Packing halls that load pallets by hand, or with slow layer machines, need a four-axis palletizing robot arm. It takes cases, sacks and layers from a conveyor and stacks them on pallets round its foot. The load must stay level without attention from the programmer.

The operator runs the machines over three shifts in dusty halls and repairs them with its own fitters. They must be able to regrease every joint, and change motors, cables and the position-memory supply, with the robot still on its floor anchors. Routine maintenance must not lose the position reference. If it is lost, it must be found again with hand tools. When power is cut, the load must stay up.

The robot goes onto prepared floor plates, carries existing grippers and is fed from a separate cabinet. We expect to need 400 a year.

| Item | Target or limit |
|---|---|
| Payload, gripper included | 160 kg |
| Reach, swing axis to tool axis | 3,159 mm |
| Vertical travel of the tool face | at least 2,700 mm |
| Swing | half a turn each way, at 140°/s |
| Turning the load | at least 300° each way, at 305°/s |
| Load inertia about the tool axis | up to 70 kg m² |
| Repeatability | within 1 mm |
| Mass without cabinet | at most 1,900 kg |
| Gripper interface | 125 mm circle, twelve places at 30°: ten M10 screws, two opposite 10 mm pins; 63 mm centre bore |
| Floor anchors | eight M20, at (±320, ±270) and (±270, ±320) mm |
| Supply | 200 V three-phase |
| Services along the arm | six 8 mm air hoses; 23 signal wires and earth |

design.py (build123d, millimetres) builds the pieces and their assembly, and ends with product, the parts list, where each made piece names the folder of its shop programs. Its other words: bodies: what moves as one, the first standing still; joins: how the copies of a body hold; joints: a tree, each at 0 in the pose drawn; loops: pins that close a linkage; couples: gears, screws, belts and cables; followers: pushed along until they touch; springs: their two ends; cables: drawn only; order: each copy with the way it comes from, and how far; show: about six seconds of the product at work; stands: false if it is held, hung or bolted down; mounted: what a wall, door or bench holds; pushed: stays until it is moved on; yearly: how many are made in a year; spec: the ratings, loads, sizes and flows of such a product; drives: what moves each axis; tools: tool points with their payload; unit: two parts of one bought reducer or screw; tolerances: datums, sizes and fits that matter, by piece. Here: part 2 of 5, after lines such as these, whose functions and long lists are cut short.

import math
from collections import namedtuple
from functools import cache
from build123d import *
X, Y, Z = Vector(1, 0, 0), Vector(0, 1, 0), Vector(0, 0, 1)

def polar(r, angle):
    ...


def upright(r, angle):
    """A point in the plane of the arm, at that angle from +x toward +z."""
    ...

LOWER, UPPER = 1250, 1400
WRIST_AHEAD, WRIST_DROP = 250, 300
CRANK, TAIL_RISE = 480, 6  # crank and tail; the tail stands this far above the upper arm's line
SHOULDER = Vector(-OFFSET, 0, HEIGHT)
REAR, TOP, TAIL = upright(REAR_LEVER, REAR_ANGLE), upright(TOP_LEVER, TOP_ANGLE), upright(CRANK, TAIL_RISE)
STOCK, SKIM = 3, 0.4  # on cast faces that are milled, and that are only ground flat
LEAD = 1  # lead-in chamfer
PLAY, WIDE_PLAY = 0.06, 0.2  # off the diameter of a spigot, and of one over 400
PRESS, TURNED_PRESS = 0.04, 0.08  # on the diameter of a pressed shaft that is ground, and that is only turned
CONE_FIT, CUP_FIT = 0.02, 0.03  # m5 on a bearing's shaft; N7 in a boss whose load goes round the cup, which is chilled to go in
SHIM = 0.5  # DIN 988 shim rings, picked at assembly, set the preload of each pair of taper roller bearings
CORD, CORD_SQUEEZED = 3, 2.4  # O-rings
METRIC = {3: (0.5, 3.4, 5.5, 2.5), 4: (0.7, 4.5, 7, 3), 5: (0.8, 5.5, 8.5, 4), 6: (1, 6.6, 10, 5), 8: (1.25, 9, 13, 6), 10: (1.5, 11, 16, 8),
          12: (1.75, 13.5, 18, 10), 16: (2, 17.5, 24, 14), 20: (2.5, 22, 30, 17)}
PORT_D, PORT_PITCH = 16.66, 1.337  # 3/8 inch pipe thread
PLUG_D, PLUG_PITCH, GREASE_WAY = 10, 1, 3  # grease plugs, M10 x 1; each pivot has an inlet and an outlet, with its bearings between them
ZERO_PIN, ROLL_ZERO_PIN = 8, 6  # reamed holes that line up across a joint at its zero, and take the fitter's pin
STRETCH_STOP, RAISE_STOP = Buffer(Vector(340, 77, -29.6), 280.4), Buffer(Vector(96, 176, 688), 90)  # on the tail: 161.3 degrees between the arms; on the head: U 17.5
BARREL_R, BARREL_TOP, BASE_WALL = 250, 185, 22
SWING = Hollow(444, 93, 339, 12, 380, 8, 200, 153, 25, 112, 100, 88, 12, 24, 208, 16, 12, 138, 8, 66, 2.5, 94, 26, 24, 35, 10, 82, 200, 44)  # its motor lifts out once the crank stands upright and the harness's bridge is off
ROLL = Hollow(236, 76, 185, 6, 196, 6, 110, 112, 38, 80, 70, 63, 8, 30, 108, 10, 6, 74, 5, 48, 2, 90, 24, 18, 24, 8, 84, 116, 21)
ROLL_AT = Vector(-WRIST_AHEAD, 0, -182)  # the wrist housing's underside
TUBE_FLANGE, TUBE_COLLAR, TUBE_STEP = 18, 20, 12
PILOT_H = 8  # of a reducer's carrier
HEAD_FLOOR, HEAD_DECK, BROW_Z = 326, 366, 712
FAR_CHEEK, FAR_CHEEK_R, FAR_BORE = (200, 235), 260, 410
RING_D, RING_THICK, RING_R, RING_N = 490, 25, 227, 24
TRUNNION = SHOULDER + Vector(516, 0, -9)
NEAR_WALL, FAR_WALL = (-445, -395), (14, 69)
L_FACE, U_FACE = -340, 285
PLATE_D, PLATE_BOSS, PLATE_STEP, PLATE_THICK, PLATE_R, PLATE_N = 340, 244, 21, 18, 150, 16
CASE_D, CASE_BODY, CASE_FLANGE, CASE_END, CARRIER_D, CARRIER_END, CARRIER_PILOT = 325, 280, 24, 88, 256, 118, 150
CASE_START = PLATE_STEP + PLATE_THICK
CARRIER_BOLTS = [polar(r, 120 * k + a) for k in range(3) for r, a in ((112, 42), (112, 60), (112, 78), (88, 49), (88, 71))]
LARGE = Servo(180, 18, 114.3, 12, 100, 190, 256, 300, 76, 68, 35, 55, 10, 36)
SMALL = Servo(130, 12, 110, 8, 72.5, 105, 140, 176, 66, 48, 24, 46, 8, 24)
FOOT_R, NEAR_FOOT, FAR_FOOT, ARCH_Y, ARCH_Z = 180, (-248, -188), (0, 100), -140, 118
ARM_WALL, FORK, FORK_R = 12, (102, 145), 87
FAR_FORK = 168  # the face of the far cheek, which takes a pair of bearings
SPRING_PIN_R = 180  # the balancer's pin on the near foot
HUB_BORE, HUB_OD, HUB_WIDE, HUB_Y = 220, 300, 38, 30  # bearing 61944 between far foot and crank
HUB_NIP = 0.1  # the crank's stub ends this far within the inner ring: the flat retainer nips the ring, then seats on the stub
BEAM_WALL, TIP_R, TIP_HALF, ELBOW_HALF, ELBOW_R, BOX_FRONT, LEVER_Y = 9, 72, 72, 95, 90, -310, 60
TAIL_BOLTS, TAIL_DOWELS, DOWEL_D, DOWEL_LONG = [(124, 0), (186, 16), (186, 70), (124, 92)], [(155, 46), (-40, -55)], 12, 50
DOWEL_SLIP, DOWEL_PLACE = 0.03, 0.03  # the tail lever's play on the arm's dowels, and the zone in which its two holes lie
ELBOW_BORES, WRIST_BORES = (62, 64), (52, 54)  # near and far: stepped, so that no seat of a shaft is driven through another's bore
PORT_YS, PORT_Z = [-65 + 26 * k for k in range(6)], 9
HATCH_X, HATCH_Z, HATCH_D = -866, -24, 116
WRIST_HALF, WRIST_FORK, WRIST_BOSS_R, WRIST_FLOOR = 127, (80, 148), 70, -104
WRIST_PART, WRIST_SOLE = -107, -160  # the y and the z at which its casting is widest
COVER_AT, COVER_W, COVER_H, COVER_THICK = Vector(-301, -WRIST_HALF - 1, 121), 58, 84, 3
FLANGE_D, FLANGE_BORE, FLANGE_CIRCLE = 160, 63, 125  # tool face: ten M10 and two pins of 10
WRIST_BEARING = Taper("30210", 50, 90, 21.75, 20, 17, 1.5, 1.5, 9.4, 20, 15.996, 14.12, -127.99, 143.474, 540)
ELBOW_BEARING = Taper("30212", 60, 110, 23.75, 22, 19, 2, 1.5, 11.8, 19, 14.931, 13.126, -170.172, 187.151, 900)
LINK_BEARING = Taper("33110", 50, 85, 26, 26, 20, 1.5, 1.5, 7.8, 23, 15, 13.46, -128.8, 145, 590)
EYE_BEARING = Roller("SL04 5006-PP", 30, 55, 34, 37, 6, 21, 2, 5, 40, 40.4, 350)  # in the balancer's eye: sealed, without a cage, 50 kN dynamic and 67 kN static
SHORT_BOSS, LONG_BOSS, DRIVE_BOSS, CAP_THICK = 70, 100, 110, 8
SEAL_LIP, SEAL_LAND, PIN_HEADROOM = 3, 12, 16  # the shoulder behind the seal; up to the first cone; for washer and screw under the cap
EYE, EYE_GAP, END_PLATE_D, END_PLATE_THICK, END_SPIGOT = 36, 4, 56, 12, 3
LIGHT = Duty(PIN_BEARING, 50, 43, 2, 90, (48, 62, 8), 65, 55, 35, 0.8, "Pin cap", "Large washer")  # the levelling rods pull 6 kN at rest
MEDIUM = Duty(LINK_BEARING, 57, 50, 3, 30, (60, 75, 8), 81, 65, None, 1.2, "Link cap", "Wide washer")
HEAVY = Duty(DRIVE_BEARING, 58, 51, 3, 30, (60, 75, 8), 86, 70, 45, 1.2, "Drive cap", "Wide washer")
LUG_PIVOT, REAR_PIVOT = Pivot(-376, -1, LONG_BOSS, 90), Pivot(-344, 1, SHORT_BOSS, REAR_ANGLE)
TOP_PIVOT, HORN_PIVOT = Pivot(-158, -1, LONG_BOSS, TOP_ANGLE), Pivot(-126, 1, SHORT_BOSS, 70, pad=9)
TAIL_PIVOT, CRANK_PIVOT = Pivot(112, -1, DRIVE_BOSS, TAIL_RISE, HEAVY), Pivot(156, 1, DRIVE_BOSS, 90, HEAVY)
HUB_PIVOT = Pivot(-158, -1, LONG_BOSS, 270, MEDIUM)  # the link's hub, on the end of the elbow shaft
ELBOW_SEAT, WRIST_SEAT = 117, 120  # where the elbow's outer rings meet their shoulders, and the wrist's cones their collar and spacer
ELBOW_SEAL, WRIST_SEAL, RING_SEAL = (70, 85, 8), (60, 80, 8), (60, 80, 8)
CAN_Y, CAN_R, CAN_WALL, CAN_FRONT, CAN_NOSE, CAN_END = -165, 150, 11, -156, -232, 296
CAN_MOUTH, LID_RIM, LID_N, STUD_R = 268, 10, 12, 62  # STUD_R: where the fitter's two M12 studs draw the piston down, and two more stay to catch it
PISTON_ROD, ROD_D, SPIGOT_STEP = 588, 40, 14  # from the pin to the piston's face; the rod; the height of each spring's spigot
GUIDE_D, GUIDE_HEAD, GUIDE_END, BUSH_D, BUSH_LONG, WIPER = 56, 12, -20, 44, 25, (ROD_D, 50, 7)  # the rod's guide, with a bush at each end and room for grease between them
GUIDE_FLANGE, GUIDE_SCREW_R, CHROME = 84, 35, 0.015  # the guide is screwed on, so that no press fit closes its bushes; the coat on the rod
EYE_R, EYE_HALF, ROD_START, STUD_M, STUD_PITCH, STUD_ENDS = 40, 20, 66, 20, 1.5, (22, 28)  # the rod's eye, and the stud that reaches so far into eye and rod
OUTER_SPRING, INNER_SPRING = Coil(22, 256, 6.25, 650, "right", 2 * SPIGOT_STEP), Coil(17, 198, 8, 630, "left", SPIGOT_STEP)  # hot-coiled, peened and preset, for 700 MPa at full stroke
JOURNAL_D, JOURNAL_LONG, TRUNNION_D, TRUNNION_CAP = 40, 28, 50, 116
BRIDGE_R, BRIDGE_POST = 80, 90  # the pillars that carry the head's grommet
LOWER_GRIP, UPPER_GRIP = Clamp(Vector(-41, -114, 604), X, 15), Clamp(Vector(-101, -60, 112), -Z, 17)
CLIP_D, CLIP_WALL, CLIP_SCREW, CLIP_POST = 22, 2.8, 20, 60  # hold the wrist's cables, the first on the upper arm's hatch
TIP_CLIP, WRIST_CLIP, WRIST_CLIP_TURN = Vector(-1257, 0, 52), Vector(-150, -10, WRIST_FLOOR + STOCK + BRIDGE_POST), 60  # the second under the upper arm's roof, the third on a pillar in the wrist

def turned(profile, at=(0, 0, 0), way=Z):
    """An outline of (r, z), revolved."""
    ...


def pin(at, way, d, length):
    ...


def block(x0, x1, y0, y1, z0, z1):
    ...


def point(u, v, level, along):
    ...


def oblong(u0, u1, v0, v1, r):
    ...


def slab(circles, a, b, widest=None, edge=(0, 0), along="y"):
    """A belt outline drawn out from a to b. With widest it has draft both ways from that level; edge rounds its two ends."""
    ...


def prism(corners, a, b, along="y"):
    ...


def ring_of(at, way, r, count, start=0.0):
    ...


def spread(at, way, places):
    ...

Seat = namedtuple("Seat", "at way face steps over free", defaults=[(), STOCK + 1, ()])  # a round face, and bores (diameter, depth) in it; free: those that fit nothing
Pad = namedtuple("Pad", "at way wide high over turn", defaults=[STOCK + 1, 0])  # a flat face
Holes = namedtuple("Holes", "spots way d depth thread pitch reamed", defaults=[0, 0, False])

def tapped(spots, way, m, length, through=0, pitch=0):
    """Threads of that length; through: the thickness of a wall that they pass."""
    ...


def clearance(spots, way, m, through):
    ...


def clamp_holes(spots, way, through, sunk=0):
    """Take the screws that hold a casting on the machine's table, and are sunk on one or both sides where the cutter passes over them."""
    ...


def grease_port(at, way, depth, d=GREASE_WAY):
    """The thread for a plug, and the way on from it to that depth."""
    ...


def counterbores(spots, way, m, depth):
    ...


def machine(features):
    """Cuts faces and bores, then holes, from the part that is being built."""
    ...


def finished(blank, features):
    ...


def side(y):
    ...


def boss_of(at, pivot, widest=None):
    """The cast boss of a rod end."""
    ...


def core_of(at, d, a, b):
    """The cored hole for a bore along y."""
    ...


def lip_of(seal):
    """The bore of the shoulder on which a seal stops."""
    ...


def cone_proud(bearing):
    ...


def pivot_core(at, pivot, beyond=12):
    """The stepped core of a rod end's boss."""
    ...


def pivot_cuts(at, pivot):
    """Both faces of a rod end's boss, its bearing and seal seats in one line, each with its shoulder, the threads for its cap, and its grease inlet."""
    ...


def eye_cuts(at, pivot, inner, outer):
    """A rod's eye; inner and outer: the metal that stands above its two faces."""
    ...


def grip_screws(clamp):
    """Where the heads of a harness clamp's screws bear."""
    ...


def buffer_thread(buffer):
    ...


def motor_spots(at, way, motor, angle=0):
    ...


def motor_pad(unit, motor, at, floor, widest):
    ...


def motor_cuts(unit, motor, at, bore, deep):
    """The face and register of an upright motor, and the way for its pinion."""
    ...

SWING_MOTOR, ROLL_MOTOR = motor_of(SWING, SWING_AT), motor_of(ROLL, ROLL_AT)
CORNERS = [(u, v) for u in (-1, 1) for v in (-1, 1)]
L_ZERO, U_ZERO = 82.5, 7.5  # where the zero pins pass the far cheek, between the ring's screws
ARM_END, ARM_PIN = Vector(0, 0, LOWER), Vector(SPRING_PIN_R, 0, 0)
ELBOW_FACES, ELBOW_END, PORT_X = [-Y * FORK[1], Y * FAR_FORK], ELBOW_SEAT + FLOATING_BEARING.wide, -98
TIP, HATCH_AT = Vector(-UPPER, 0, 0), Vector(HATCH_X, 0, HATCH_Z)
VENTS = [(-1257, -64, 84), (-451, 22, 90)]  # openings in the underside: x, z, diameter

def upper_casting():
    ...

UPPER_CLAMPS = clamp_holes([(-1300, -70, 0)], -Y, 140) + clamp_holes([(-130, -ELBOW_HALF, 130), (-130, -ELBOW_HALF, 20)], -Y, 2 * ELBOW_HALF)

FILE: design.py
def dowel_seats(y, depth, play=0):
    """Bored in one set-up with the shaft's seat, so that the two dowels line the tail lever's bore up with the arm's."""
    return [Seat(point(*p, y, "y"), Y, DOWEL_D + 4, [(DOWEL_D + play, depth)], 0.5) for p in TAIL_DOWELS]


def upper_cuts():
    heads = grip_screws(UPPER_GRIP)  # sunk, since the fork passes over them
    return [Seat(Y * -ELBOW_HALF, -Y, 106, [(ELBOW_BORES[0], 36)]), Pad(Vector(62, LEVER_Y, 50), Y, 328, 310), Seat(Y * LEVER_Y, Y, 72, [(ELBOW_BORES[1], 35)], 0.5),
            *[Seat(TIP + way * TIP_HALF, way, 2 * TIP_R + 6, [(bore, 35)]) for way, bore in zip((-Y, Y), WRIST_BORES)], Seat(HATCH_AT, -Z, HATCH_D + 8), *UPPER_CLAMPS,
            *dowel_seats(LEVER_Y, DOWEL_LONG / 2 + 1), tapped([Vector(x, 2 - ELBOW_HALF, z) for x, z in ((-358, 153), (-328, 161))], -Y, 6, 0, 13),
            tapped(ring_of(Vector(VENTS[0][0], 0, VENTS[0][1]), -Z, VENTS[0][2] / 2 + 6, 4, 45), -Z, 4, 8), tapped([TIP_CLIP + Y * CLIP_SCREW], -Z, 6, 12),
            *counterbores([Vector(p.X, -ELBOW_HALF, p.Z) for p in heads], -Y, 6, heads[0].Y + ELBOW_HALF), clearance(heads, -Y, 6, UPPER_GRIP.wall),
            tapped([Vector(x, LEVER_Y, z) for x, z in TAIL_BOLTS], Y, 16, 30), tapped(ring_of(HATCH_AT, -Z, 49, 4, 45), -Z, 6, 12),
            tapped([Vector(BOX_FRONT, y, PORT_Z) for y in PORT_YS], -X, PORT_D, 0, 22, PORT_PITCH), tapped([Vector(-206, -ELBOW_HALF - 6, 82)], -Y, 8, 10)]


def make_upper_arm():
    return finished(upper_casting(), upper_cuts())


TAIL_PART = 77


def tail_cores():
    return [core_of(Vector(), ELBOW_BORES[1], 30, 125), pivot_core(TAIL, TAIL_PIVOT, 28)]


@cache
def tail_casting():
    """The upper arm's tail, cast and bolted on by itself since the whole arm is longer than the machine's table."""
    with BuildPart() as tail:
        add(slab([(0, 0, ELBOW_R), (TAIL.X, TAIL.Z, HEAVY.boss_r - 4), (150, 52, 66)], LEVER_Y - STOCK, ELBOW_HALF + STOCK, TAIL_PART))
        add(boss_of(TAIL, TAIL_PIVOT, TAIL_PART))
        add(tail_cores(), mode=Mode.SUBTRACT)
    return tail.part


TAIL_CLAMPS = clamp_holes([(-62, ELBOW_HALF + STOCK, 0), (60, ELBOW_HALF + STOCK, 72), (60, ELBOW_HALF + STOCK, -44)], Y, 41, 2) + clamp_holes([(390, ELBOW_HALF + STOCK, 46)], Y, 41)


def tail_cuts():
    bolts = [Vector(x, ELBOW_HALF, z) for x, z in TAIL_BOLTS]
    return [Pad(Vector(68, LEVER_Y, 14), -Y, 340, 232), Pad(Vector(68, ELBOW_HALF, 14), Y, 340, 232), Seat(Y * ELBOW_HALF, Y, 72, [(ELBOW_BORES[1] + 0.1, ELBOW_HALF - LEVER_Y + 4)], 0.5),
            *counterbores(bolts, Y, 16, 17), *pivot_cuts(TAIL, TAIL_PIVOT), *TAIL_CLAMPS, clearance(bolts, Y, 16, ELBOW_HALF - LEVER_Y),
            *dowel_seats(ELBOW_HALF, ELBOW_HALF - LEVER_Y + 0.5, DOWEL_SLIP), buffer_thread(STRETCH_STOP)]


def make_tail_lever():
    return finished(tail_casting(), tail_cuts())


# ---------------------------------------------------------------- crank and counterweight: origin on the shoulder axis, the pin toward +x
CRANK_PIN, CRANK_SEAT = Vector(CRANK, 0, 0), U_FACE - CARRIER_END
WEIGHT_Y, WEIGHT_THICK, WEIGHT_BOLTS = 226, 290, [(600, -40), (690, -40), (600, -130), (690, -130)]
WEIGHT_DOWELS, WEIGHT_HOIST = [(645, -40), (645, -130)], Vector(693, WEIGHT_Y + 140, -13)  # they carry it while it is bolted on; an M16 eyebolt lifts it
WEIGHT_DOWEL_HOLE = 12.5  # it slips over the crank's dowels, and its screws hold it
CRANK_PART, WEIGHT_SEAT = 178, 171
WEIGHT_SLOTS = [(-204, -160), (-102, -68)]


def crank_cores():
    seat, mouth = CRANK_SEAT + STOCK, CARRIER_D / 2 + 5 - STOCK
    return [turned([(0, 0), (44, 0), (44, 66), (86, 70), (94, 78), (94, 122), (86, 130), (44, 134), (44, seat), (mouth, seat), (mouth, 220), (0, 220)], way=Y), pivot_core(CRANK_PIN, CRANK_PIVOT, 28)]


@cache
def crank_casting():
    with BuildPart() as crank:
        add(slab([(0, 0, 151)], FAR_FOOT[1] + 5, 194, CRANK_PART, (4, 3)))
        add(slab([(0, 0, HUB_BORE / 2 + 14)], HUB_Y - STOCK, 110, 110))
        add(slab([(20, 0, 126), (CRANK, -10, 66)], 160, 193, CRANK_PART, (4, 4)))
        add(slab([(CRANK, -10, 62), (600, -130, 42), (690, -130, 42), (690, -34, 44)], WEIGHT_SEAT, WEIGHT_Y + STOCK, CRANK_PART, (4, 0)))
        add(boss_of(CRANK_PIN, CRANK_PIVOT, CRANK_PART))
        add(crank_cores(), mode=Mode.SUBTRACT)
    return crank.part


CRANK_CLAMPS = clamp_holes([(190, 160, 70), (190, 160, -76)], -Y, 34) + clamp_holes([(645, WEIGHT_Y + STOCK, -85)], Y, WEIGHT_Y + STOCK - WEIGHT_SEAT, 1)


def weight_dowels(way, d=DOWEL_D):
    return Holes([Vector(x, WEIGHT_Y, z) for x, z in WEIGHT_DOWELS], way, d, DOWEL_LONG / 2 + 1, reamed=d == DOWEL_D)


def crank_cuts():
    seat, stub, bolts = Y * CRANK_SEAT, Y * (HUB_Y + HUB_NIP), [Vector(x, WEIGHT_SEAT, z) for x, z in WEIGHT_BOLTS]
    return [Seat(seat, Y, CARRIER_D + 10, [(CARRIER_PILOT, 9)], 28), Pad(Vector(646, WEIGHT_Y, -57), Y, 208, 260),
            Seat(stub, -Y, HUB_BORE + 36), *counterbores(bolts, -Y, 20, 22), *pivot_cuts(CRANK_PIN, CRANK_PIVOT), *CRANK_CLAMPS,
            tapped(spread(seat, Y, CARRIER_BOLTS), Y, 12, 24), tapped(ring_of(stub, -Y, 60, 6), -Y, 12, 24), clearance(bolts, -Y, 20, WEIGHT_Y - WEIGHT_SEAT),
            weight_dowels(Y), Holes([upright(RING_R, U_ZERO - TAIL_RISE) + Y * 193], Y, ZERO_PIN, 20, reamed=True)]


def make_crank():
    with BuildPart() as crank:
        add(crank_casting())
        add(turned([(HUB_BORE / 2 - LEAD, 0), (HUB_BORE / 2, LEAD), (HUB_BORE / 2, HUB_WIDE), (140, HUB_WIDE), (140, -5), (HUB_BORE / 2 - LEAD, -5)], Y * HUB_Y, Y), mode=Mode.SUBTRACT)
        machine(crank_cuts())
    return crank.part


def weight_cores():
    """Two slots keep its walls thin enough to freeze soundly."""
    return [slab(oblong(x0, x1, *slot, 16), WEIGHT_Y - 40, WEIGHT_Y + WEIGHT_THICK - 34, edge=(0, 10)) for slot, (x0, x1) in zip(WEIGHT_SLOTS, ((586, 802), (582, 804)))]


@cache
def weight_casting():
    return slab([(626, -184, 76), (760, -186, 76), (776, -70, 60), (610, -70, 60)], WEIGHT_Y - SKIM, WEIGHT_Y + WEIGHT_THICK, WEIGHT_Y - SKIM, (0, 36)) - weight_cores()


def weight_cuts():
    return [Pad(Vector(693, WEIGHT_Y, -121), -Y, 310, 306), tapped([Vector(x, WEIGHT_Y, z) for x, z in WEIGHT_BOLTS], -Y, 20, 40), weight_dowels(-Y, WEIGHT_DOWEL_HOLE), tapped([WEIGHT_HOIST], Z, 16, 28)]


def make_counterweight():
    return finished(weight_casting(), weight_cuts())


# ---------------------------------------------------------------- rods and triangular link
DRIVE_ROD_Y, REAR_ROD_Y, TOP_ROD_Y = 131, -360, -139  # their middle planes
DRIVE_ROD_HALF, SLING_AT = 24, (122, 962)
REAR_ROD_SIDES = (REAR_ROD_Y - 22, L_FACE - 2)  # it passes the motor plate when the lower arm lies level
DRIVE_ROD_CLAMPS = clamp_holes([(x, DRIVE_ROD_Y + DRIVE_ROD_HALF, z) for x, z in ((76, 120), (196, 340), (66, 1150))], Y, 2 * DRIVE_ROD_HALF)
REAR_ROD_CLAMPS = clamp_holes([(0, REAR_ROD_SIDES[1], z) for z in (140, LOWER - 90)], Y, REAR_ROD_SIDES[1] - REAR_ROD_SIDES[0])
TOP_ROD_CLAMPS = clamp_holes([(x, TOP_ROD_Y - 30, 0) for x in (250 - UPPER, -90)], -Y, 60)


@cache
def drive_rod_casting():
    outline = [(0, 0, 62), (220, 330, 60), (220, 930, 60), (0, LOWER, 62), (-30, 1040, -100), (*SLING_AT, 62), (35, 820, -100), (-110, 400, -250)]
    with BuildPart() as rod:
        add(slab(outline, DRIVE_ROD_Y - DRIVE_ROD_HALF, DRIVE_ROD_Y + DRIVE_ROD_HALF, DRIVE_ROD_Y, (5, 5)))
    return rod.part


def drive_rod_cuts():
    sling = [Seat(point(*SLING_AT, DRIVE_ROD_Y, "y") + way * DRIVE_ROD_HALF, way, 0, [(40, DRIVE_ROD_HALF + 2)], 0) for way in (-Y, Y)]
    return [*eye_cuts(Vector(), CRANK_PIVOT, 4, 10), *eye_cuts(ARM_END, TAIL_PIVOT, 10, 4), *sling, *DRIVE_ROD_CLAMPS]


def make_drive_rod():
    return finished(drive_rod_casting(), drive_rod_cuts())


@cache
def rear_rod_casting():
    with BuildPart() as rod:
        add(slab(oblong(-26, 26, 0, LOWER, 8), *REAR_ROD_SIDES, REAR_ROD_Y, (4, 4)))
        add([slab([(0, z, 41)], REAR_ROD_Y - 27, REAR_ROD_Y + 27, REAR_ROD_Y) for z in (0, LOWER)])
    return rod.part


def rear_rod_cuts():
    step = Pad(Vector(0, LUG_PIVOT.y + EYE_GAP, 70), -Y, 100, 80, 16)  # clears the head's lug
    return [*eye_cuts(Vector(), LUG_PIVOT, 16, 4), *eye_cuts(ARM_END, REAR_PIVOT, 16, 4), step, *REAR_ROD_CLAMPS]


def make_rear_rod():
    return finished(rear_rod_casting(), rear_rod_cuts())


@cache
def top_rod_casting():
    near, far = TOP_ROD_Y - 30, TOP_ROD_Y + 30
    with BuildPart() as rod:
        add(slab(oblong(-UPPER, 0, -31, 31, 8), near, far, TOP_ROD_Y, (3, 3)))
        add([slab([(x, 0, 39)], near - 0.5, far + 0.5, TOP_ROD_Y) for x in (-UPPER, 0)])
        add(prism([(-1500, -127), (-1190, -127), (-1150, far + 1), (-1500, far + 1)], -50, 50, "z"), mode=Mode.SUBTRACT)  # clears the horn
        add(slab([(-230, -50, 2), (100, -50, 2), (100, 50, 2), (-100, 50, 2), (-110, 26, -8)], near - 1, -157, near - 1), mode=Mode.SUBTRACT)  # a slanting step clears the link
    return rod.part


def top_rod_cuts():
    near = TOP_ROD_Y - 27
    return [*eye_cuts(Vector(), TOP_PIVOT, 4, 11), *eye_cuts(TIP, HORN_PIVOT, 4, 4), Pad(Vector(80 - UPPER, near, 0), -Y, 70, 90),
            tapped([Vector(62 - UPPER, near, z) for z in (-13, 13)], -Y, 8, 16), *TOP_ROD_CLAMPS]


def make_top_rod():
    return finished(top_rod_casting(), top_rod_cuts())


LINK_PIVOTS = [(Vector(), HUB_PIVOT), (TOP, TOP_PIVOT), (REAR, REAR_PIVOT)]
LINK_PART, LINK_STEP = -178, -279  # its back, on which the mould parts, steps out toward the rear rod
LINK_BACK = [(-560, LINK_PART), (70, LINK_PART), (228, LINK_STEP), (420, LINK_STEP)]


def link_hollows():
    """The upper beam and the rear rib are hollow from behind."""
    channel = slab([(p.X, p.Z, 20) for p in (TOP + (REAR - TOP) * k for k in (0.12, 0.87))], -330, -170, -170)
    pocket = slab([(p.X, p.Z, r) for p, r in ((REAR * 0.28, 25), (REAR * 0.7, 19))], -330, -170, -170)
    return [channel.intersect(prism([(380, -311), (380, -150), (-520, -150), (-520, -212)], -100, 450, "z")).solids()[0],
            pocket.intersect(prism([(380, -309), (380, -150), (0, -150), (0, -218), (60, -218), (230, -294)], -100, 450, "z")).solids()[0]]


@cache
def link_outside():
    top, rear = (TOP.X, TOP.Z), (REAR.X, REAR.Z)
    plan = lambda front: prism(LINK_BACK + front, -100, 450, "z")
    with BuildPart() as link:
        add(slab([(0, 0, 44), (*rear, 30), (*top, 40)], -330, -170, -170).intersect(plan([(380, -297), (222, -297), (64, -196), (-520, -196)])).solids())  # web
        add(slab([(*rear, 37), (*top, 37)], -330, -170, -170).intersect(plan([(380, -329), (-520, -230)])).solids())  # upper beam
        add(slab([(0, 0, 47), (*rear, 33)], -330, -170, -170).intersect(plan([(380, -327), (230, -312), (60, -236), (-520, -236)])).solids())  # rear rib
        add(slab([(-392, 274, 8), (-312, 209, 8), (-300, 262, 8)], -200, LINK_PART, LINK_PART))  # pad on the web's front edge
        add(slab([(-58, 42, 9), (0, 0, 30), (-38, 58, 9)], -236, LINK_PART, LINK_PART, (3, 0)))  # lug on the hub
        add([boss_of(at, pivot, LINK_STEP if pivot is REAR_PIVOT else LINK_PART) for at, pivot in LINK_PIVOTS])
    return link.part


@cache
def link_casting():
    return link_outside() - link_hollows() - [pivot_core(*pivot) for pivot in LINK_PIVOTS]


LINK_CLAMPS = clamp_holes([(-60, -177, 100), (-230, -177, 216)], Y, 20) + clamp_holes([(150, -224, 124)], Y, 32)


def link_cuts():
    return [cut for pivot in LINK_PIVOTS for cut in pivot_cuts(*pivot)] + LINK_CLAMPS


def make_elbow_link():
    return finished(link_casting(), link_cuts())


# ---------------------------------------------------------------- wrist housing: origin on the wrist pivot
COVER_HOLES = [(u * 18, v * 31) for u, v in CORNERS]
MARK_ANGLE, USER_AT = -62, Vector(-118, WRIST_HALF - 2, -72)  # the user's socket on the far cheek
MARK_R, MARK_ASIDE, MARK_DOWEL = 131, 9, 10  # the zero pointer's screw: its radius, and how far the zero pin and the dowel stand to either side
MARK_PLACE = Location(ROLL_AT, (0, 0, MARK_ANGLE)) * Pos(MARK_R, -MARK_ASIDE) * Rot(180, 0, 0)
MARK_AT = MARK_PLACE.position
ROLL_PLUGS = [ROLL_AT + Vector(*polar(72, a), WRIST_FLOOR - ROLL_AT.Z) for a in (215, 325)]
WRIST_INLETS = [Vector(WRIST_BOSS_R - 1.5, way * (WRIST_SEAT + 3), 0) for way in (-1, 1)]  # between seal and bearing
FRONT_PAD = Vector(-391, 4, -82)  # for the user's hose clip
WRIST_CLIP_PLACE = Location(WRIST_CLIP, (0, 0, WRIST_CLIP_TURN))
WRIST_POST = WRIST_CLIP_PLACE * Pos(CLIP_SCREW, 0, -BRIDGE_POST)

@cache
def wrist_casting():
    low = ROLL_AT.Z - STOCK
    outline = [(-362, low + 24, 24), (-126, low + 26, 26), (0, 0, WRIST_BOSS_R - 4), (-20, 176, -92), (-272, 386, -112), (TOP.X + 6, TOP.Z - 8, 48), (-640, 222, -188), (-424, 130, 26), (-456, -8, -70)]
    inside = [(-350, WRIST_FLOOR + STOCK + 16, 16), (-100, WRIST_FLOOR + STOCK + 16, 16), (-90, 40, 16), (-350, 246, 16), (-412, 246, 16), (-412, 130, 16), (-396, 4, -30)]
    with BuildPart() as wrist:
        add(slab(outline, -WRIST_HALF, WRIST_HALF, WRIST_PART, (16, 16)))
        add(prism([(140, -102), (140, 440), (-58, 440), (-58, 250), (14, 120), (56, 20), (66, -20), (80, -102)], -600, 200, "x"), mode=Mode.SUBTRACT)  # the horn stands on the near side only
        add(prism([(-140, 440), (-140, 180), (-108, 288), (-108, 440)], -600, 200, "x"), mode=Mode.SUBTRACT)
        add(slab(inside, -104, 150, edge=(10, 0)), mode=Mode.SUBTRACT)
        add(slab([(-150, -150, 30), (0, 0, WRIST_BOSS_R - 6), (-130, -30, 30)], WRIST_FORK[0], WRIST_HALF - 2, WRIST_FORK[0], (0, 8)))  # far cheek
        add([slab([(0, 0, WRIST_BOSS_R - 1)], *ends) for ends in ((-WRIST_FORK[1] - STOCK, 0, WRIST_PART), (WRIST_FORK[0], WRIST_FORK[1] + STOCK, WRIST_FORK[0]))])
        add(prism([(-96, -96), (60, -110), (200, -110), (200, 440), (-390, 440), (-344, 282), (-344, 240), (-300, 200), (-140, 20)], -WRIST_FORK[0], WRIST_FORK[0] + 0.5), mode=Mode.SUBTRACT)  # room for the arm to swing
        add(slab([(TOP.X, TOP.Z, 58)], -112, -60, WRIST_PART, (4, 0)))
        add(boss_of(TOP, HORN_PIVOT, WRIST_PART))
        add(slab(oblong(40, LIGHT.boss_r + HORN_PIVOT.pad, -11, 11, 3), -122, -100, WRIST_PART).moved(Location(TOP, (0, -HORN_PIVOT.inlet, 0))))  # pad for its grease inlet
        add(motor_pad(ROLL, SMALL, ROLL_MOTOR, low + 0.5, WRIST_SOLE).cut(block(-400, -378, 0, 200, low, 0)))
        add(slab([(ROLL_AT.X, 0, ROLL.od / 2 + 2), (MARK_AT.X, MARK_AT.Y, 13)], low - 0.5, low + 30, WRIST_SOLE, along="z"))
        add([slab([(-360, -144, 12), (-128, -144, 12), (-104, -128, 6), (-366, -128, 6)], -108, 108, edge=(5, 5)),
             slab([(ROLL_MOTOR.X, ROLL_MOTOR.Y, 54)], -162, -122, edge=(6, 6), along="z")], mode=Mode.SUBTRACT)  # cored out round wheel and pinion
        add(slab(oblong(-112, -62, 136, 208, 5), -457, -435, along="x"))  # seat for the user's valve bracket
        add(slab([(FRONT_PAD.Y + u, FRONT_PAD.Z, 10) for u in (-7, 7)], FRONT_PAD.X, -376, edge=(2, 0), along="x"))
        add(slab(oblong(COVER_AT.X - 32, COVER_AT.X + 32, COVER_AT.Z - 45, COVER_AT.Z + 45, 10), COVER_AT.Y - STOCK, -115, -115))
        add([slab(oblong(COVER_AT.X - 16, COVER_AT.X + 16, COVER_AT.Z - 22, COVER_AT.Z + 22, 10), -140, -90), core_of(Vector(), lip_of(WRIST_SEAL), -160, 160), pivot_core(TOP, HORN_PIVOT),
             *[core_of(Vector(), WRIST_BEARING.od, *ends) for ends in ((-160, -WRIST_SEAT - 4), (WRIST_SEAT + 4, 160))],
             pin(ROLL_AT - Z * 10, Z, ROLL.spigot - 2 * STOCK, 73), pin(ROLL_AT, Z, ROLL.tube - 2, 110)], mode=Mode.SUBTRACT)
    return wrist.part


WRIST_CLAMPS = clamp_holes([(x, -WRIST_HALF, -76) for x in (-330, -180)] + [(-350, -WRIST_HALF, 170)], -Y, 24) + clamp_holes([(-66, y, WRIST_FLOOR + 8) for y in (-60, 60)], Z, 50)


def fork_cuts():
    """In each cheek: the seat of the cup, that of the seal, the seal's shoulder, and the grease inlet."""
    seat, lip = WRIST_FORK[1] - WRIST_SEAT, lip_of(WRIST_SEAL)
    steps = [(WRIST_BEARING.od, seat - 1), (WRIST_SEAL[1], seat + 1 + WRIST_SEAL[2]), (lip, WRIST_FORK[1] - WRIST_FORK[0] + 1)]
    seats = [Seat(way * WRIST_FORK[1], way, 2 * WRIST_BOSS_R + 4, steps, free=(lip,)) for way in (-Y, Y)]
    return seats + [cut for p in WRIST_INLETS for cut in grease_port(p, X, p.X - WRIST_BEARING.od / 2 + 1)]


def wrist_cuts():
    deck, wall = Vector(ROLL_AT.X, 0, WRIST_FLOOR), -WRIST_HALF
    return [Seat(ROLL_AT, -Z, 420, [(ROLL.spigot, 10)], 5), Seat(deck - Z * 12, -Z, 2 * ROLL.wheel_r + 22, [(ROLL.tube + 20, 12), (ROLL.tube + 4, 22)], free=(ROLL.tube + 4,)),
            *motor_cuts(ROLL, SMALL, ROLL_MOTOR, 58, 61), *fork_cuts(), tapped([WRIST_POST.position], Z, 6, 12),
            Pad(COVER_AT, -Y, 86, 112), *pivot_cuts(TOP, HORN_PIVOT), *WRIST_CLAMPS,
            tapped(ring_of(ROLL_AT, -Z, ROLL.case_r, ROLL.case_n), -Z, ROLL.case_m, 16), tapped(motor_spots(ROLL_MOTOR, Z, SMALL, ROLL.motor_angle), Z, SMALL.bolt_m, 15),
            tapped([p + Z * STOCK for p in ROLL_PLUGS], Z, PLUG_D, 0, 18, PLUG_PITCH), tapped([MARK_AT], -Z, 8, 23), tapped([USER_AT], Y, 24, 0, USER_AT.Y - WRIST_FORK[0], 1.5),
            *[tapped(ring_of(way * WRIST_FORK[1], way, 56, 3, 45), way, 8, 18) for way in (-Y, Y)], tapped(spread(COVER_AT, -Y, COVER_HOLES), -Y, 6, 14),
            tapped([Vector(x, wall, z) for x in (-156, -136, -116) for z in (8, 28)] + [Vector(x, wall, -114) for x in (-260, -240)], -Y, 5, 10),
            tapped([Vector(-457, y, z) for y in (-101, -73) for z in (150, 194)], -X, 6, 12), tapped([FRONT_PAD + Y * u for u in (-7, 7)], -X, 5, 8),
            Holes([(MARK_PLACE * Pos(0, MARK_DOWEL)).position], -Z, 4, 9, reamed=True)]


def make_wrist_housing():
    return finished(wrist_casting(), wrist_cuts())


# ---------------------------------------------------------------- balancer can: origin where its axis crosses the trunnions, x toward its lid
CAN_ENDS = (NEAR_WALL[1] + 4 - CAN_Y, FAR_WALL[0] - 4 - CAN_Y)


def can_room():
    """Its floor centres the inner spring on a ring and the outer in a pocket; its mouth is thickened for the lid's screws."""
    inner, guide, ring, pocket, rim = CAN_R - CAN_WALL, GUIDE_D / 2 - STOCK, INNER_SPRING.outer / 2 - INNER_SPRING.wire - 2, OUTER_SPRING.outer / 2 + 2, CAN_FRONT + SPIGOT_STEP
    floor = [(guide, CAN_FRONT), (ring - 9, CAN_FRONT), (ring - 8, rim), (ring - 2, rim), (ring, CAN_FRONT), (pocket, CAN_FRONT), (pocket + 2, rim), (inner, rim + 8)]
    mouth = [(inner, CAN_END - 46), (CAN_MOUTH / 2, CAN_END - 26), (CAN_MOUTH / 2, CAN_END + 40), (0, CAN_END + 40)]
    return turned([(0, CAN_NOSE - 40), (guide, CAN_NOSE - 40), *floor, *mouth], way=X)


@cache
def can_casting():
    r = CAN_R
    with BuildPart() as can:
        add(turned([(0, CAN_NOSE - STOCK), (42, CAN_NOSE - STOCK), (45, CAN_FRONT - 56), (55, CAN_FRONT - 40), (r - 22, CAN_FRONT - 19), (r - 6, CAN_FRONT - 9), (r, CAN_FRONT + 9),
                    (r, CAN_END - 6), (r - 1, CAN_END + STOCK), (0, CAN_END + STOCK)], way=X))
        add(slab([(0, 0, 46)], CAN_ENDS[0] - STOCK, CAN_ENDS[1] + STOCK, 0))
        add(can_room(), mode=Mode.SUBTRACT)
    return can.part


CAN_VENTS = clamp_holes([(x, 136, z) for x in (-110, 240) for z in (-70, 70)], Y, 272)
CAN_STUDS = ring_of(X * (CAN_FRONT - 41), -X, STUD_R, 4, 45)
LID_SCREW_R = (CAN_R + CAN_MOUTH / 2) / 2
GUIDE_NIPPLE = Vector(CAN_FRONT - 47, 0, 45)  # on top of the nose, just behind the front bush


def can_cuts():
    return [Seat(X * CAN_NOSE, -X, 90, [(GUIDE_D, CAN_FRONT - CAN_NOSE + 1)]), Seat(X * CAN_END, X, 2 * CAN_R + 6),
            *[Seat(Y * y, side(y), 96, [(JOURNAL_D + 4, JOURNAL_LONG + 1)]) for y in CAN_ENDS], tapped(ring_of(X * CAN_END, X, LID_SCREW_R, LID_N, 15), X, 8, 18),
            tapped(CAN_STUDS, -X, 12, 0, 41), tapped(ring_of(X * CAN_NOSE, -X, GUIDE_SCREW_R, 4), -X, 6, 16), *CAN_VENTS,
            Seat(GUIDE_NIPPLE, Z, 18, (), 20), tapped([GUIDE_NIPPLE], Z, 8, 7, 0, 1), Holes([GUIDE_NIPPLE - Z * 10], Z, GREASE_WAY, 8)]


def make_balancer_can():
    return finished(can_casting(), can_cuts())


# ---------------------------------------------------------------- turned pieces, along z
# Steps are (diameter, z at which it ends); radius: in the corners of its shoulders; lead: the z of the edge that opens a seal's lip
Turned = namedtuple("Turned", "start outside inside cuts radius lead", defaults=[(), (), 0, None])


def outline(piece):
    """Half the section of a turned piece, with a chamfer on every corner that stands out, and the 20 degree cone of DIN 3760 at its lead."""
    run = lambda steps: [(d / 2, z) for (d, to), since in zip(steps, [piece.start] + [z for _, z in steps]) for z in (since, to)]
    corners, points = run(piece.outside) + run(piece.inside or [(0, piece.outside[-1][1])])[::-1], []
    for k, (a, b, c) in enumerate(zip(corners[-1:] + corners, corners, corners[1:] + corners[:1])):
        radial = axial = min(LEAD if b[0] > 40 else LEAD / 2, math.dist(a, b) / 4, math.dist(b, c) / 4)
        if b[1] == piece.lead and k < 2 * len(piece.outside):
            radial = round(0.8 + 0.04 * b[0], 1)
            axial = radial / math.tan(math.radians(20))
        if b[0] > 0 and radial > 0.1 and (b[0] - a[0]) * (c[1] - b[1]) > (b[1] - a[1]) * (c[0] - b[0]):
            points += [tuple(u + (v - u) * (radial if p[1] == b[1] else axial) / math.dist(b, p) for u, v in zip(b, p)) for p in (a, c)]
        else:
            points.append(b)
    return points


def shoulders(piece):
    """The corners (r, z) that get the piece's radius."""
    return [(min(a, b) / 2, z) for (a, z), (b, _) in zip(piece.outside, piece.outside[1:]) if piece.radius and abs(a - b) / 2 > piece.radius + 1]


def revolved(piece):
    with BuildPart() as part:
        with BuildSketch(Plane.XZ) as section:
            Polygon(*outline(piece), align=None)
            if corners := [v for v in section.vertices() if any(math.dist((v.X, v.Y), p) < 1e-3 for p in shoulders(piece))]:
                fillet(corners, piece.radius)
        revolve(axis=Axis.Z)
        machine(piece.cuts)
    return part.part


def top(z):
    return Vector(0, 0, z)


def bearing_cap(bearing, spigot, d, thick, m, r, count, start, plug=(0, 0), recess=3):
    """Closes a bearing seat and bears on the cup, or on its shim; z = 0 on the housing. Its plug lets the old grease out."""
    return Turned(-spigot, [(bearing.od - PLAY, 0), (d, thick)], [(bearing.od - 10, recess - spigot), (0, thick)],
                  [clearance(ring_of(top(thick), Z, r, count, start), Z, m, thick), tapped([Vector(*plug, thick)], Z, PLUG_D, 0, thick + spigot - recess, PLUG_PITCH)])


def pivot_cap(duty):
    """Nips both cups, their spacer and its shim against the shoulder in the boss."""
    spigot = PIN_HEADROOM + cone_proud(duty.bearing)
    cap = bearing_cap(duty.bearing, spigot, 2 * duty.boss_r, CAP_THICK, 6, duty.cap_r, duty.cap_n, duty.cap_start, (0, -18 if duty is LIGHT else 0), spigot)
    return cap._replace(outside=[(duty.bearing.od - 0.1, 0), cap.outside[1]], inside=[(duty.mouth - 1, 1 - PIN_HEADROOM), (duty.bearing.od - 14, 0), (0, CAP_THICK)])


def pin_end(pivot):
    """A pin ends short of its outer cone by the shim that sets their preload."""
    return pivot.length - PIN_HEADROOM - SHIM


def rod_pin(pivot):
    """z = 0 where it leaves its boss. The rod's eye is drawn against one side of its collar, and the cones against the other."""
    start, end, duty = END_SPIGOT + 1 - EYE_GAP - EYE, pin_end(pivot), pivot.duty
    return Turned(start, [(duty.eye - PLAY / 2, -EYE_GAP), (duty.seal[0], SEAL_LAND), (duty.bearing.bore + CONE_FIT, end)], (),
                  [tapped([top(start)], -Z, 12, 28), tapped([top(end)], Z, 10, 24)], duty.fillet, -EYE_GAP)


def end_plate(duty, *cuts):
    """Draws the eye against its pin's collar. Its screw is tightened to 100 N m, for 50 kN: 320 MPa in the plate of a levelling rod, 400 in that of the drive rod."""
    return Turned(-END_SPIGOT, [(duty.eye - 0.5, 0), (END_PLATE_D, END_PLATE_THICK - 2), (28, END_PLATE_THICK)], [(METRIC[12][1], END_PLATE_THICK)], cuts)


def cup_spacer(pivot):
    """Lies between the cups, with a shim that is picked 0.1 thicker than the room left."""
    bearing = pivot.duty.bearing
    length = pin_end(pivot) - SEAL_LAND - 2 * bearing.wide
    return Turned(0, [(bearing.od - 0.1, length)], [(bearing.od - 10, length)])


def fork_shaft(bearing, seal, seat, end, half, wall, bores):
    """The steps of a shaft that goes in from the far side until its collar meets the arm, pressed against an anvil sleeve that reaches through the near cheek."""
    cones = bearing.bore + CONE_FIT
    return [(cones, 1 - half), (bores[0] + PRESS, wall), (bores[1] + PRESS, half), (seal[0], seat), (cones, end)]


def washer(d, seat, m):
    """Clamps by its rim, so it is built up round the screw's head, which lies on the seat."""
    return Turned(0, [(d, seat + m - 1)], [(METRIC[m][1], seat), (METRIC[m][2] + 2, seat + m - 1)])


def guard_tube(unit, length):
    """Keeps the grease from the harness. Its flange is pressed into the base or the tool flange, and squeezes an O-ring against the floor of its seat; the reducer's carrier lies over it."""
    return Turned(0, [(unit.tube + TUBE_STEP, CORD_SQUEEZED), (unit.tube + TUBE_COLLAR + TURNED_PRESS, TUBE_FLANGE - 0.2), (unit.tube, length)], [(unit.bore, length)], lead=length)


WRIST_END, PAIR_MIDDLE = WRIST_SEAT + WRIST_BEARING.wide, ELBOW_SEAT + ELBOW_BEARING.wide
PAIR_START, PAIR_END = PAIR_MIDDLE - ELBOW_BEARING.cone, PAIR_MIDDLE + ELBOW_BEARING.cone  # the two cones of the elbow's far cheek
SHORT_PIN, LONG_PIN, DRIVE_PIN = map(rod_pin, (REAR_PIVOT, LUG_PIVOT, CRANK_PIVOT))
SHORT_SPACER, LONG_SPACER, LINK_SPACER, DRIVE_SPACER = map(cup_spacer, (REAR_PIVOT, LUG_PIVOT, HUB_PIVOT, CRANK_PIVOT))
END_PLATE, DRIVE_PLATE = end_plate(LIGHT, Holes(ring_of(top(END_PLATE_THICK - 2), Z, 21, 2, 90), Z, 6, END_PLATE_THICK - 1)), end_plate(HEAVY)
PIN_CAP, LINK_CAP, DRIVE_CAP = map(pivot_cap, (LIGHT, MEDIUM, HEAVY))
ELBOW_FLANGE, ELBOW_SCREWS, HAT = (168, CAP_THICK), clearance(ring_of(top(CAP_THICK), Z, 72, 6), Z, 8, CAP_THICK), 22
ELBOW_CAP = Turned(PAIR_MIDDLE + ELBOW_BEARING.wide + SHIM - FAR_FORK, [(ELBOW_BEARING.od - PLAY, 0), ELBOW_FLANGE, (112, HAT)], [(100, HAT - CAP_THICK), (0, HAT)],
                   [ELBOW_SCREWS, tapped([top(HAT)], Z, PLUG_D, 0, CAP_THICK, PLUG_PITCH)])  # its shim sets the pair, whose thrust stays within this one cheek
RING_WAYS = [Holes([way * (ELBOW_BEARING.od - PLAY) / 2 + top(ELBOW_END + 2.5 - FORK[1])], way, GREASE_WAY, 6) for way in ring_of(top(0), Z, 1, 6, 30)]  # whichever way it is put on, one meets the outlet
ELBOW_RING = Turned(ELBOW_END - FORK[1], [(ELBOW_BEARING.od - PLAY, 0), ELBOW_FLANGE], [(100, -2), (lip_of(RING_SEAL), 0), (RING_SEAL[1], CAP_THICK)], [ELBOW_SCREWS, *RING_WAYS])
WRIST_CAP = bearing_cap(WRIST_BEARING, WRIST_FORK[1] - WRIST_END - SHIM, 134, CAP_THICK, 8, 56, 3, 45, (34, 0))
WRIST_CAP.cuts.append(tapped([Vector(*polar(54, 8), CAP_THICK)], Z, 6, 0, CAP_THICK))  # for a jacking screw
ELBOW_START = HUB_PIVOT.y - pin_end(HUB_PIVOT)
ELBOW_STUB = [(LINK_BEARING.bore + CONE_FIT, HUB_PIVOT.y - SEAL_LAND), (MEDIUM.seal[0] - PLAY, -ELBOW_END - 1)]  # carries the link: 85 MPa at its shoulder, at rest
ELBOW_SHAFT = Turned(ELBOW_START, ELBOW_STUB + fork_shaft(ELBOW_BEARING, ELBOW_SEAL, PAIR_START, PAIR_END - SHIM, ELBOW_HALF, 25, ELBOW_BORES), (),
                     [tapped([top(ELBOW_START)], -Z, 10, 24), tapped([top(PAIR_END - SHIM)], Z, 10, 24)], MEDIUM.fillet)
WRIST_SHAFT = Turned(-WRIST_END, fork_shaft(WRIST_BEARING, WRIST_SEAL, WRIST_SEAT, WRIST_END, TIP_HALF, 37, WRIST_BORES), (), [tapped([top(WRIST_END)], Z, 10, 24)], MEDIUM.fillet)  # its thread takes a puller
ELBOW_SPACER = Turned(ELBOW_HALF, [(ELBOW_SEAL[0], ELBOW_SEAT)], [(ELBOW_BEARING.bore + 0.1, ELBOW_SEAT)])
WRIST_SPACER = Turned(TIP_HALF, [(WRIST_SEAL[0], WRIST_SEAT)], [(WRIST_BEARING.bore + 0.1, WRIST_SEAT)])
ELBOW_WASHER, WIDE_WASHER, LARGE_WASHER, SMALL_WASHER = washer(70, 8, 10), washer(58, 5, 10), washer(46, 5, 10), washer(34, 4, 8)
EYE_WASHER = washer(EYE_BEARING.shoulder - 2, 5, 10)  # stays within the inner ring, clear of the outer
RETAINER_THICK = 22
RETAINER_CLAMPS = clamp_holes(ring_of(top(RETAINER_THICK), Z, 98, 2, 90), Z, RETAINER_THICK)
HUB_RETAINER = Turned(0, [(HUB_BORE + 22, 3), (HUB_OD - 10, RETAINER_THICK)], [(56, RETAINER_THICK)],
                      [*counterbores(ring_of(top(RETAINER_THICK), Z, 60, 6), Z, 12, 13), clearance(ring_of(top(RETAINER_THICK), Z, 60, 6), Z, 12, RETAINER_THICK), *RETAINER_CLAMPS])
PLATE_PLUGS = ring_of(top(PLATE_STEP), -Z, 131, 2, 90)
MOTOR_PLATE = Turned(0, [(PLATE_BOSS, PLATE_STEP), (PLATE_D, CASE_START)], [(LARGE.spigot + PLAY / 2, 6), (72, 22), (150, CASE_START - 8), (CASE_BODY, CASE_START)],
                     [clearance(ring_of(top(PLATE_STEP), -Z, PLATE_R, PLATE_N, 180 / PLATE_N), -Z, 12, PLATE_THICK), tapped(motor_spots(top(0), -Z, LARGE), -Z, LARGE.bolt_m, 20),
                      tapped(PLATE_PLUGS, -Z, PLUG_D, 0, 10, PLUG_PITCH)])
RING_SHELF, RING_TOP = U_FACE - CASE_START - CASE_FLANGE, FAR_CHEEK[1] + RING_THICK
FAR_RING = Turned(FAR_CHEEK[0], [(FAR_BORE - WIDE_PLAY, FAR_CHEEK[1]), (RING_D, RING_TOP)], [(CASE_BODY, RING_SHELF), (PLATE_D + 6, RING_TOP)],
                  [clearance(ring_of(top(RING_TOP), Z, RING_R, RING_N), Z, 16, RING_THICK), tapped(ring_of(top(RING_SHELF), Z, PLATE_R, PLATE_N, 180 / PLATE_N), Z, 12, 0, RING_SHELF - FAR_CHEEK[0]),
                   clearance([Vector(*polar(RING_R, -a), RING_TOP) for a in (L_ZERO, U_ZERO)], Z, ZERO_PIN, RING_THICK)])
SWING_TUBE = guard_tube(SWING, HEAD_DECK + 4 - BARREL_TOP + PILOT_H + TUBE_FLANGE)
FLANGE_THICK = WRIST_DROP + ROLL_AT.Z - ROLL.length - ROLL.proud
ROLL_TUBE = guard_tube(ROLL, WRIST_FLOOR + 4 + WRIST_DROP - FLANGE_THICK + PILOT_H + TUBE_FLANGE)
FLANGE_HOLES = ring_of(top(0), -Z, FLANGE_CIRCLE / 2, 12)
FLANGE_RIM, ROLL_ZERO_Z, ROLL_WAY_R = 99, 25, 50  # the height of the zero pin's hole; the radius at which grease leaves the carrier
ROLL_DRAIN_WAY, ROLL_ZERO_WAY = Vector(*polar(1, MARK_ANGLE - 10)), Vector(*polar(1, MARK_ANGLE))
ROLL_DRAIN = ROLL_DRAIN_WAY * FLANGE_RIM + Z * (FLANGE_THICK - PILOT_H)
TOOL_FLANGE = Turned(0, [(FLANGE_D, 8), (184, 20), (2 * FLANGE_RIM, FLANGE_THICK)],
                     [(FLANGE_BORE, FLANGE_THICK - PILOT_H - TUBE_FLANGE), (ROLL.tube + TUBE_COLLAR, FLANGE_THICK - PILOT_H - 1), (ROLL.pilot, FLANGE_THICK)],
                     [tapped([p for k, p in enumerate(FLANGE_HOLES) if k % 6], -Z, 10, 16), Holes(FLANGE_HOLES[::6], -Z, 10, 8, reamed=True),
                      tapped(ring_of(top(FLANGE_THICK), Z, ROLL.bolt_r, ROLL.bolt_n, 15), Z, ROLL.bolt_m, 18),
                      tapped([ROLL_DRAIN], ROLL_DRAIN_WAY, PLUG_D, 10, 0, PLUG_PITCH)._replace(depth=FLANGE_RIM - ROLL_WAY_R),
                      Holes([ROLL_ZERO_WAY * FLANGE_RIM + Z * ROLL_ZERO_Z], ROLL_ZERO_WAY, ROLL_ZERO_PIN, 10, reamed=True)])
TRUNNION_REACH = FAR_WALL[1] - FAR_WALL[0] + 3
TRUNNION_TIP, NIPPLE_AT = top(-TRUNNION_REACH - JOURNAL_LONG), top(22)
TRUNNION_PIN = Turned(TRUNNION_TIP.Z, [(JOURNAL_D - PLAY, -TRUNNION_REACH), (TRUNNION_D - PLAY, 0), (TRUNNION_CAP, 10), (68, 20), (28, NIPPLE_AT.Z)],  # grease goes through it to the far end of its bush
                      cuts=[clearance(ring_of(top(10), Z, 46, 4, 45), Z, 8, 10), tapped([NIPPLE_AT], Z, 8, 8, 0, 1)._replace(depth=56), Holes([TRUNNION_TIP], -Z, 10, 54)])
EYE_SIDES = CAN_Y - EYE_BEARING.wide / 2, CAN_Y + EYE_BEARING.wide / 2
SPRING_PIN_STEPS = Turned(NEAR_FOOT[0] + 6, [(ROD_D + TURNED_PRESS, EYE_SIDES[0]), (EYE_BEARING.bore - PLAY / 2, EYE_SIDES[1] - 0.5)], cuts=[tapped([top(EYE_SIDES[1] - 0.5)], Z, 10, 24)], radius=1)
PISTON_SEAT, PISTON_THICK = 20, 40
ROD_FLATS = [Pad(way * 18 + Z * (ROD_START + 4), way, 32, 44, 3, 90) for way in (-Y, Y)]  # for a 36 spanner
ROD_STEPS = Turned(ROD_START, [(ROD_D - PLAY - 2 * CHROME, PISTON_ROD), (32 - PLAY, PISTON_ROD + 10)],  # with its chrome it has 0.06 of play in the bushes
                   cuts=[tapped([top(ROD_START)], -Z, STUD_M, STUD_ENDS[1] + 4, 0, STUD_PITCH), tapped([top(PISTON_ROD + 10)], Z, 20, 44), *ROD_FLATS], lead=ROD_START)  # z = 0 on the pin
GUIDE_START = CAN_NOSE - GUIDE_HEAD
ROD_GUIDE = Turned(GUIDE_START, [(GUIDE_FLANGE, CAN_NOSE), (GUIDE_D - PLAY / 2, CAN_FRONT), (GUIDE_D - 2, GUIDE_END)],
                   [(WIPER[1], GUIDE_START + WIPER[2]), (BUSH_D, GUIDE_START + WIPER[2] + BUSH_LONG), (ROD_D + 2, GUIDE_END - BUSH_LONG), (BUSH_D, GUIDE_END)],
                   [clearance(ring_of(top(GUIDE_START), -Z, GUIDE_SCREW_R, 4), -Z, 6, GUIDE_HEAD), Holes([Vector(0, GUIDE_D / 2, GUIDE_NIPPLE.X)], Y, GREASE_WAY + 2, 8)])
PISTON = Turned(0, [*[(spring.outer - 2 * spring.wire - 2, spring.seat) for spring in (INNER_SPRING, OUTER_SPRING)], (OUTER_SPRING.outer, PISTON_THICK)],
                [(32, 11), (METRIC[20][1], PISTON_SEAT), (150, PISTON_THICK)], [clearance(ring_of(top(PISTON_SEAT), Z, STUD_R, 4, 45), Z, 12, PISTON_SEAT)])  # a spigot for each spring
CATCH_LONG, CATCH_DEEP, CATCH_NUT = 480, 36, 10.8  # the studs that stay in the can: their length, how deep they sit in its front, and the height of their nuts
CATCH_AT = PISTON_ROD + PISTON_SEAT + 2 - ((TRUNNION - SHOULDER).length - SPRING_PIN_R)  # the nuts' faces, 2 behind the piston when the arm is upright
CAN_LID = Turned(0, [(2 * CAN_R, LID_RIM), (250, 24)], [(220, 16), (0, 24)], [clearance(ring_of(top(LID_RIM), Z, LID_SCREW_R, LID_N, 15), Z, 8, LID_RIM)])  # could bear the springs' 10 kN even without the catch studs


@cache
def make_short_pin():
    return revolved(SHORT_PIN)


@cache
def make_long_pin():
    return revolved(LONG_PIN)


@cache
def make_drive_pin():
    return revolved(DRIVE_PIN)


@cache
def make_drive_spacer():
    return revolved(DRIVE_SPACER)


@cache
def make_link_spacer():
    return revolved(LINK_SPACER)


@cache
def make_short_spacer():
    return revolved(SHORT_SPACER)


@cache
def make_long_spacer():
    return revolved(LONG_SPACER)


@cache
def make_end_plate():
    return revolved(END_PLATE)


@cache
def make_drive_plate():
    return revolved(DRIVE_PLATE)


@cache
def make_drive_cap():
    return revolved(DRIVE_CAP)


@cache
def make_pin_cap():
    return revolved(PIN_CAP)


@cache
def make_link_cap():
    return revolved(LINK_CAP)


@cache
def make_elbow_cap():
    return revolved(ELBOW_CAP)


@cache
def make_elbow_ring():
    return revolved(ELBOW_RING)


@cache
def make_wrist_cap():
    return revolved(WRIST_CAP)


@cache
def make_elbow_shaft():
    return revolved(ELBOW_SHAFT)


@cache
def make_wrist_shaft():
    return revolved(WRIST_SHAFT)


@cache
def make_elbow_spacer():
    return revolved(ELBOW_SPACER)


@cache
def make_wrist_spacer():
    return revolved(WRIST_SPACER)


@cache
def make_elbow_washer():
    return revolved(ELBOW_WASHER)


@cache
def make_wide_washer():
    return revolved(WIDE_WASHER)


@cache
def make_large_washer():
    return revolved(LARGE_WASHER)


@cache
def make_eye_washer():
    return revolved(EYE_WASHER)


@cache
def make_small_washer():
    return revolved(SMALL_WASHER)


@cache
def make_hub_retainer():
    return revolved(HUB_RETAINER)


@cache
def make_motor_plate():
    return revolved(MOTOR_PLATE)


@cache
def make_far_ring():
    return revolved(FAR_RING)


@cache
def make_swing_tube():
    return revolved(SWING_TUBE)


@cache
def make_roll_tube():
    return revolved(ROLL_TUBE)


@cache
def make_tool_flange():
    return revolved(TOOL_FLANGE)


@cache
def make_trunnion():
    return revolved(TRUNNION_PIN)


@cache
def make_balancer_pin():
    return revolved(SPRING_PIN_STEPS)


@cache
def make_piston_rod():
    return revolved(ROD_STEPS)


@cache
def make_rod_guide():
    return revolved(ROD_GUIDE)


@cache
def make_piston():
    return revolved(PISTON)


@cache
def make_balancer_lid():
    return revolved(CAN_LID)


# ---------------------------------------------------------------- the balancer rod's eye: about y, its neck along +z
EYE_NIPPLE, EYE_SHOULDER = -X * EYE_R, EYE_BEARING.od - 5


def rod_eye_core():
    return core_of(Vector(), EYE_SHOULDER, -EYE_HALF - 20, EYE_HALF + 20)


@cache
def rod_eye_casting():
    neck = [(way * (ROD_D / 2 - 2), ROD_START + STOCK - 4, 4) for way in (1, -1)]
    with BuildPart() as eye:
        add(slab([(0, 0, EYE_R), *neck], -EYE_HALF - STOCK, EYE_HALF + STOCK, 0))
        add(rod_eye_core(), mode=Mode.SUBTRACT)
    return eye.part


def rod_eye_cuts():
    """Its nipple feeds the groove round the bearing's outer ring."""
    steps = [(EYE_BEARING.od - CUP_FIT, EYE_HALF + EYE_BEARING.wide / 2), (EYE_SHOULDER, 2 * EYE_HALF)]
    bore = [Seat(way * EYE_HALF, way, EYE_BEARING.od + 4, each, 0.5, (EYE_SHOULDER,)) for way, each in ((-Y, steps), (Y, [(EYE_SHOULDER, 2)]))]
    faces = [Pad(Z * (ROD_START - EYE_R) / 2 + way * EYE_HALF, way, 2 * EYE_R + 20, ROD_START + EYE_R + 26) for way in (-Y, Y)]
    return [*faces, *bore, Pad(top(ROD_START), Z, 70, 70),
            tapped([top(ROD_START)], Z, STUD_M, STUD_ENDS[0] + 3, 0, STUD_PITCH), tapped([EYE_NIPPLE], -X, 8, 7, 0, 1), Holes([EYE_NIPPLE + X * 10], -X, GREASE_WAY, 4)]


def make_rod_eye():
    return finished(rod_eye_casting(), rod_eye_cuts())


# ---------------------------------------------------------------- spur stages of swing and flange
# After hardening, their flanks are ground to ISO grade 6 from the ground bore and face; that is a gear shop's work, and has no program here
BACKLASH, SHAFT_SHOULDER, KEY_PROUD = 0.1, 10, 3


def tooth_gaps(module, teeth, height):
    """Involute gaps, 20 degrees, from z = -1 to height; a tooth stands on +x."""
    pitch = module * teeth / 2
    base, root, tip = pitch * math.cos(math.radians(20)), pitch - 1.25 * module, pitch + module + 0.2
    involute = lambda r: math.tan(a := math.acos(min(base / r, 1))) - a
    half = lambda r: math.degrees((math.pi * module / 2 + BACKLASH) / (2 * pitch) - involute(pitch) + involute(r))
    low = max(base, root)
    radii = [low + (tip - low) * (k / 5) ** 1.5 for k in range(6)]
    at = lambda r, sign: Vector(*polar(r, 180 / teeth + sign * half(r)), -1)
    edges = [Edge.make_spline([at(r, sign) for r in radii]) for sign in (-1, 1)] + [Edge.make_line(at(r, -1), at(r, 1)) for r in (root, tip)]
    edges += [Edge.make_line(at(root, sign), at(low, sign)) for sign in (-1, 1) if low > root]
    gap = Solid.extrude(Face(Wire(edges)), Z * (height + 1))
    return [gap.moved(Rot(0, 0, 360 * k / teeth)) for k in range(teeth)]


def wheel_blank(unit):
    return Turned(0, [(unit.module * (unit.teeth + 2), unit.face)], [(unit.hub, unit.face)], [clearance(ring_of(top(unit.face), Z, unit.wheel_r, 6), Z, unit.wheel_m, unit.face)])

def pinion_blank(unit):
    length = unit.motor_z - SHAFT_SHOULDER - unit.seat + 2
    return Turned(0, [(unit.module * (unit.pinion + 2), unit.face + 4), (unit.module * (unit.pinion - 3) - 1, length)], [(unit.shaft, length)])


def wheel(unit):
    with BuildPart() as gear:
        add(revolved(wheel_blank(unit)))
        add(tooth_gaps(unit.module, unit.teeth, unit.face + 1), mode=Mode.SUBTRACT)
    return gear.part


def pinion(unit):
    with BuildPart() as gear:
        add(revolved(pinion_blank(unit)))
        add(tooth_gaps(unit.module, unit.pinion, unit.face + 5), mode=Mode.SUBTRACT)
        add(block(0, unit.shaft / 2 + KEY_PROUD + 0.3, -unit.key / 2, unit.key / 2, -1, 100), mode=Mode.SUBTRACT)  # keyway, DIN 6885
    return gear.part


def make_swing_wheel():
    return wheel(SWING)


def make_swing_pinion():
    return pinion(SWING)


def make_roll_wheel():
    return wheel(ROLL)


def make_roll_pinion():
    return pinion(ROLL)


# ---------------------------------------------------------------- plates, the swing stop and the board
Socket = namedtuple("Socket", "place wide screws pins")  # the width of its cut-out; how far its screws stand from its middle
POWER_SOCKET, SIGNAL_SOCKET, SOCKET_HIGH, SOCKET_TAIL = Socket((-63, -94), 112, 65, 9), Socket((73, -94), 84, 52, 7), 36, 20
socket_holes = lambda socket: [(u * socket.screws, v * 16) for u, v in CORNERS]
USER_PLACE, AIR_PLACES, EARTH_PLACE = (-104, -46), [(-62 + 33 * k, -46) for k in range(6)], (-110, 20)
BOARD_PLACE, BOARD_W, BOARD_H, BOARD_THICK, BOARD_STAND = (50, 60), 70, 44, 1.6, 8
BOARD_PLUGS = {"pack": (-16, 8), "spare pack": (-16, -8), "encoders": (18, 0)}  # two-pole sockets on the board, 2.5 pitch
BOARD_HOLES = [(u * (BOARD_W / 2 - 4), v * (BOARD_H / 2 - 4)) for u, v in CORNERS]
PACK_PLACE, PACK_EARS, USER_D = (-60, 64), [(-42, 0), (42, 0)], 24
shifted = lambda place, offsets: [(place[0] + u, place[1] + v) for u, v in offsets]
PANEL_TAPS = [(5, [p for s in (POWER_SOCKET, SIGNAL_SOCKET) for p in shifted(s.place, socket_holes(s))]), (4, shifted(PACK_PLACE, PACK_EARS)), (3, shifted(BOARD_PLACE, BOARD_HOLES)), (6, [EARTH_PLACE])]
PANEL_PORTS = [(PORT_D, PORT_PITCH, AIR_PLACES), (USER_D, 1.5, [USER_PLACE])]
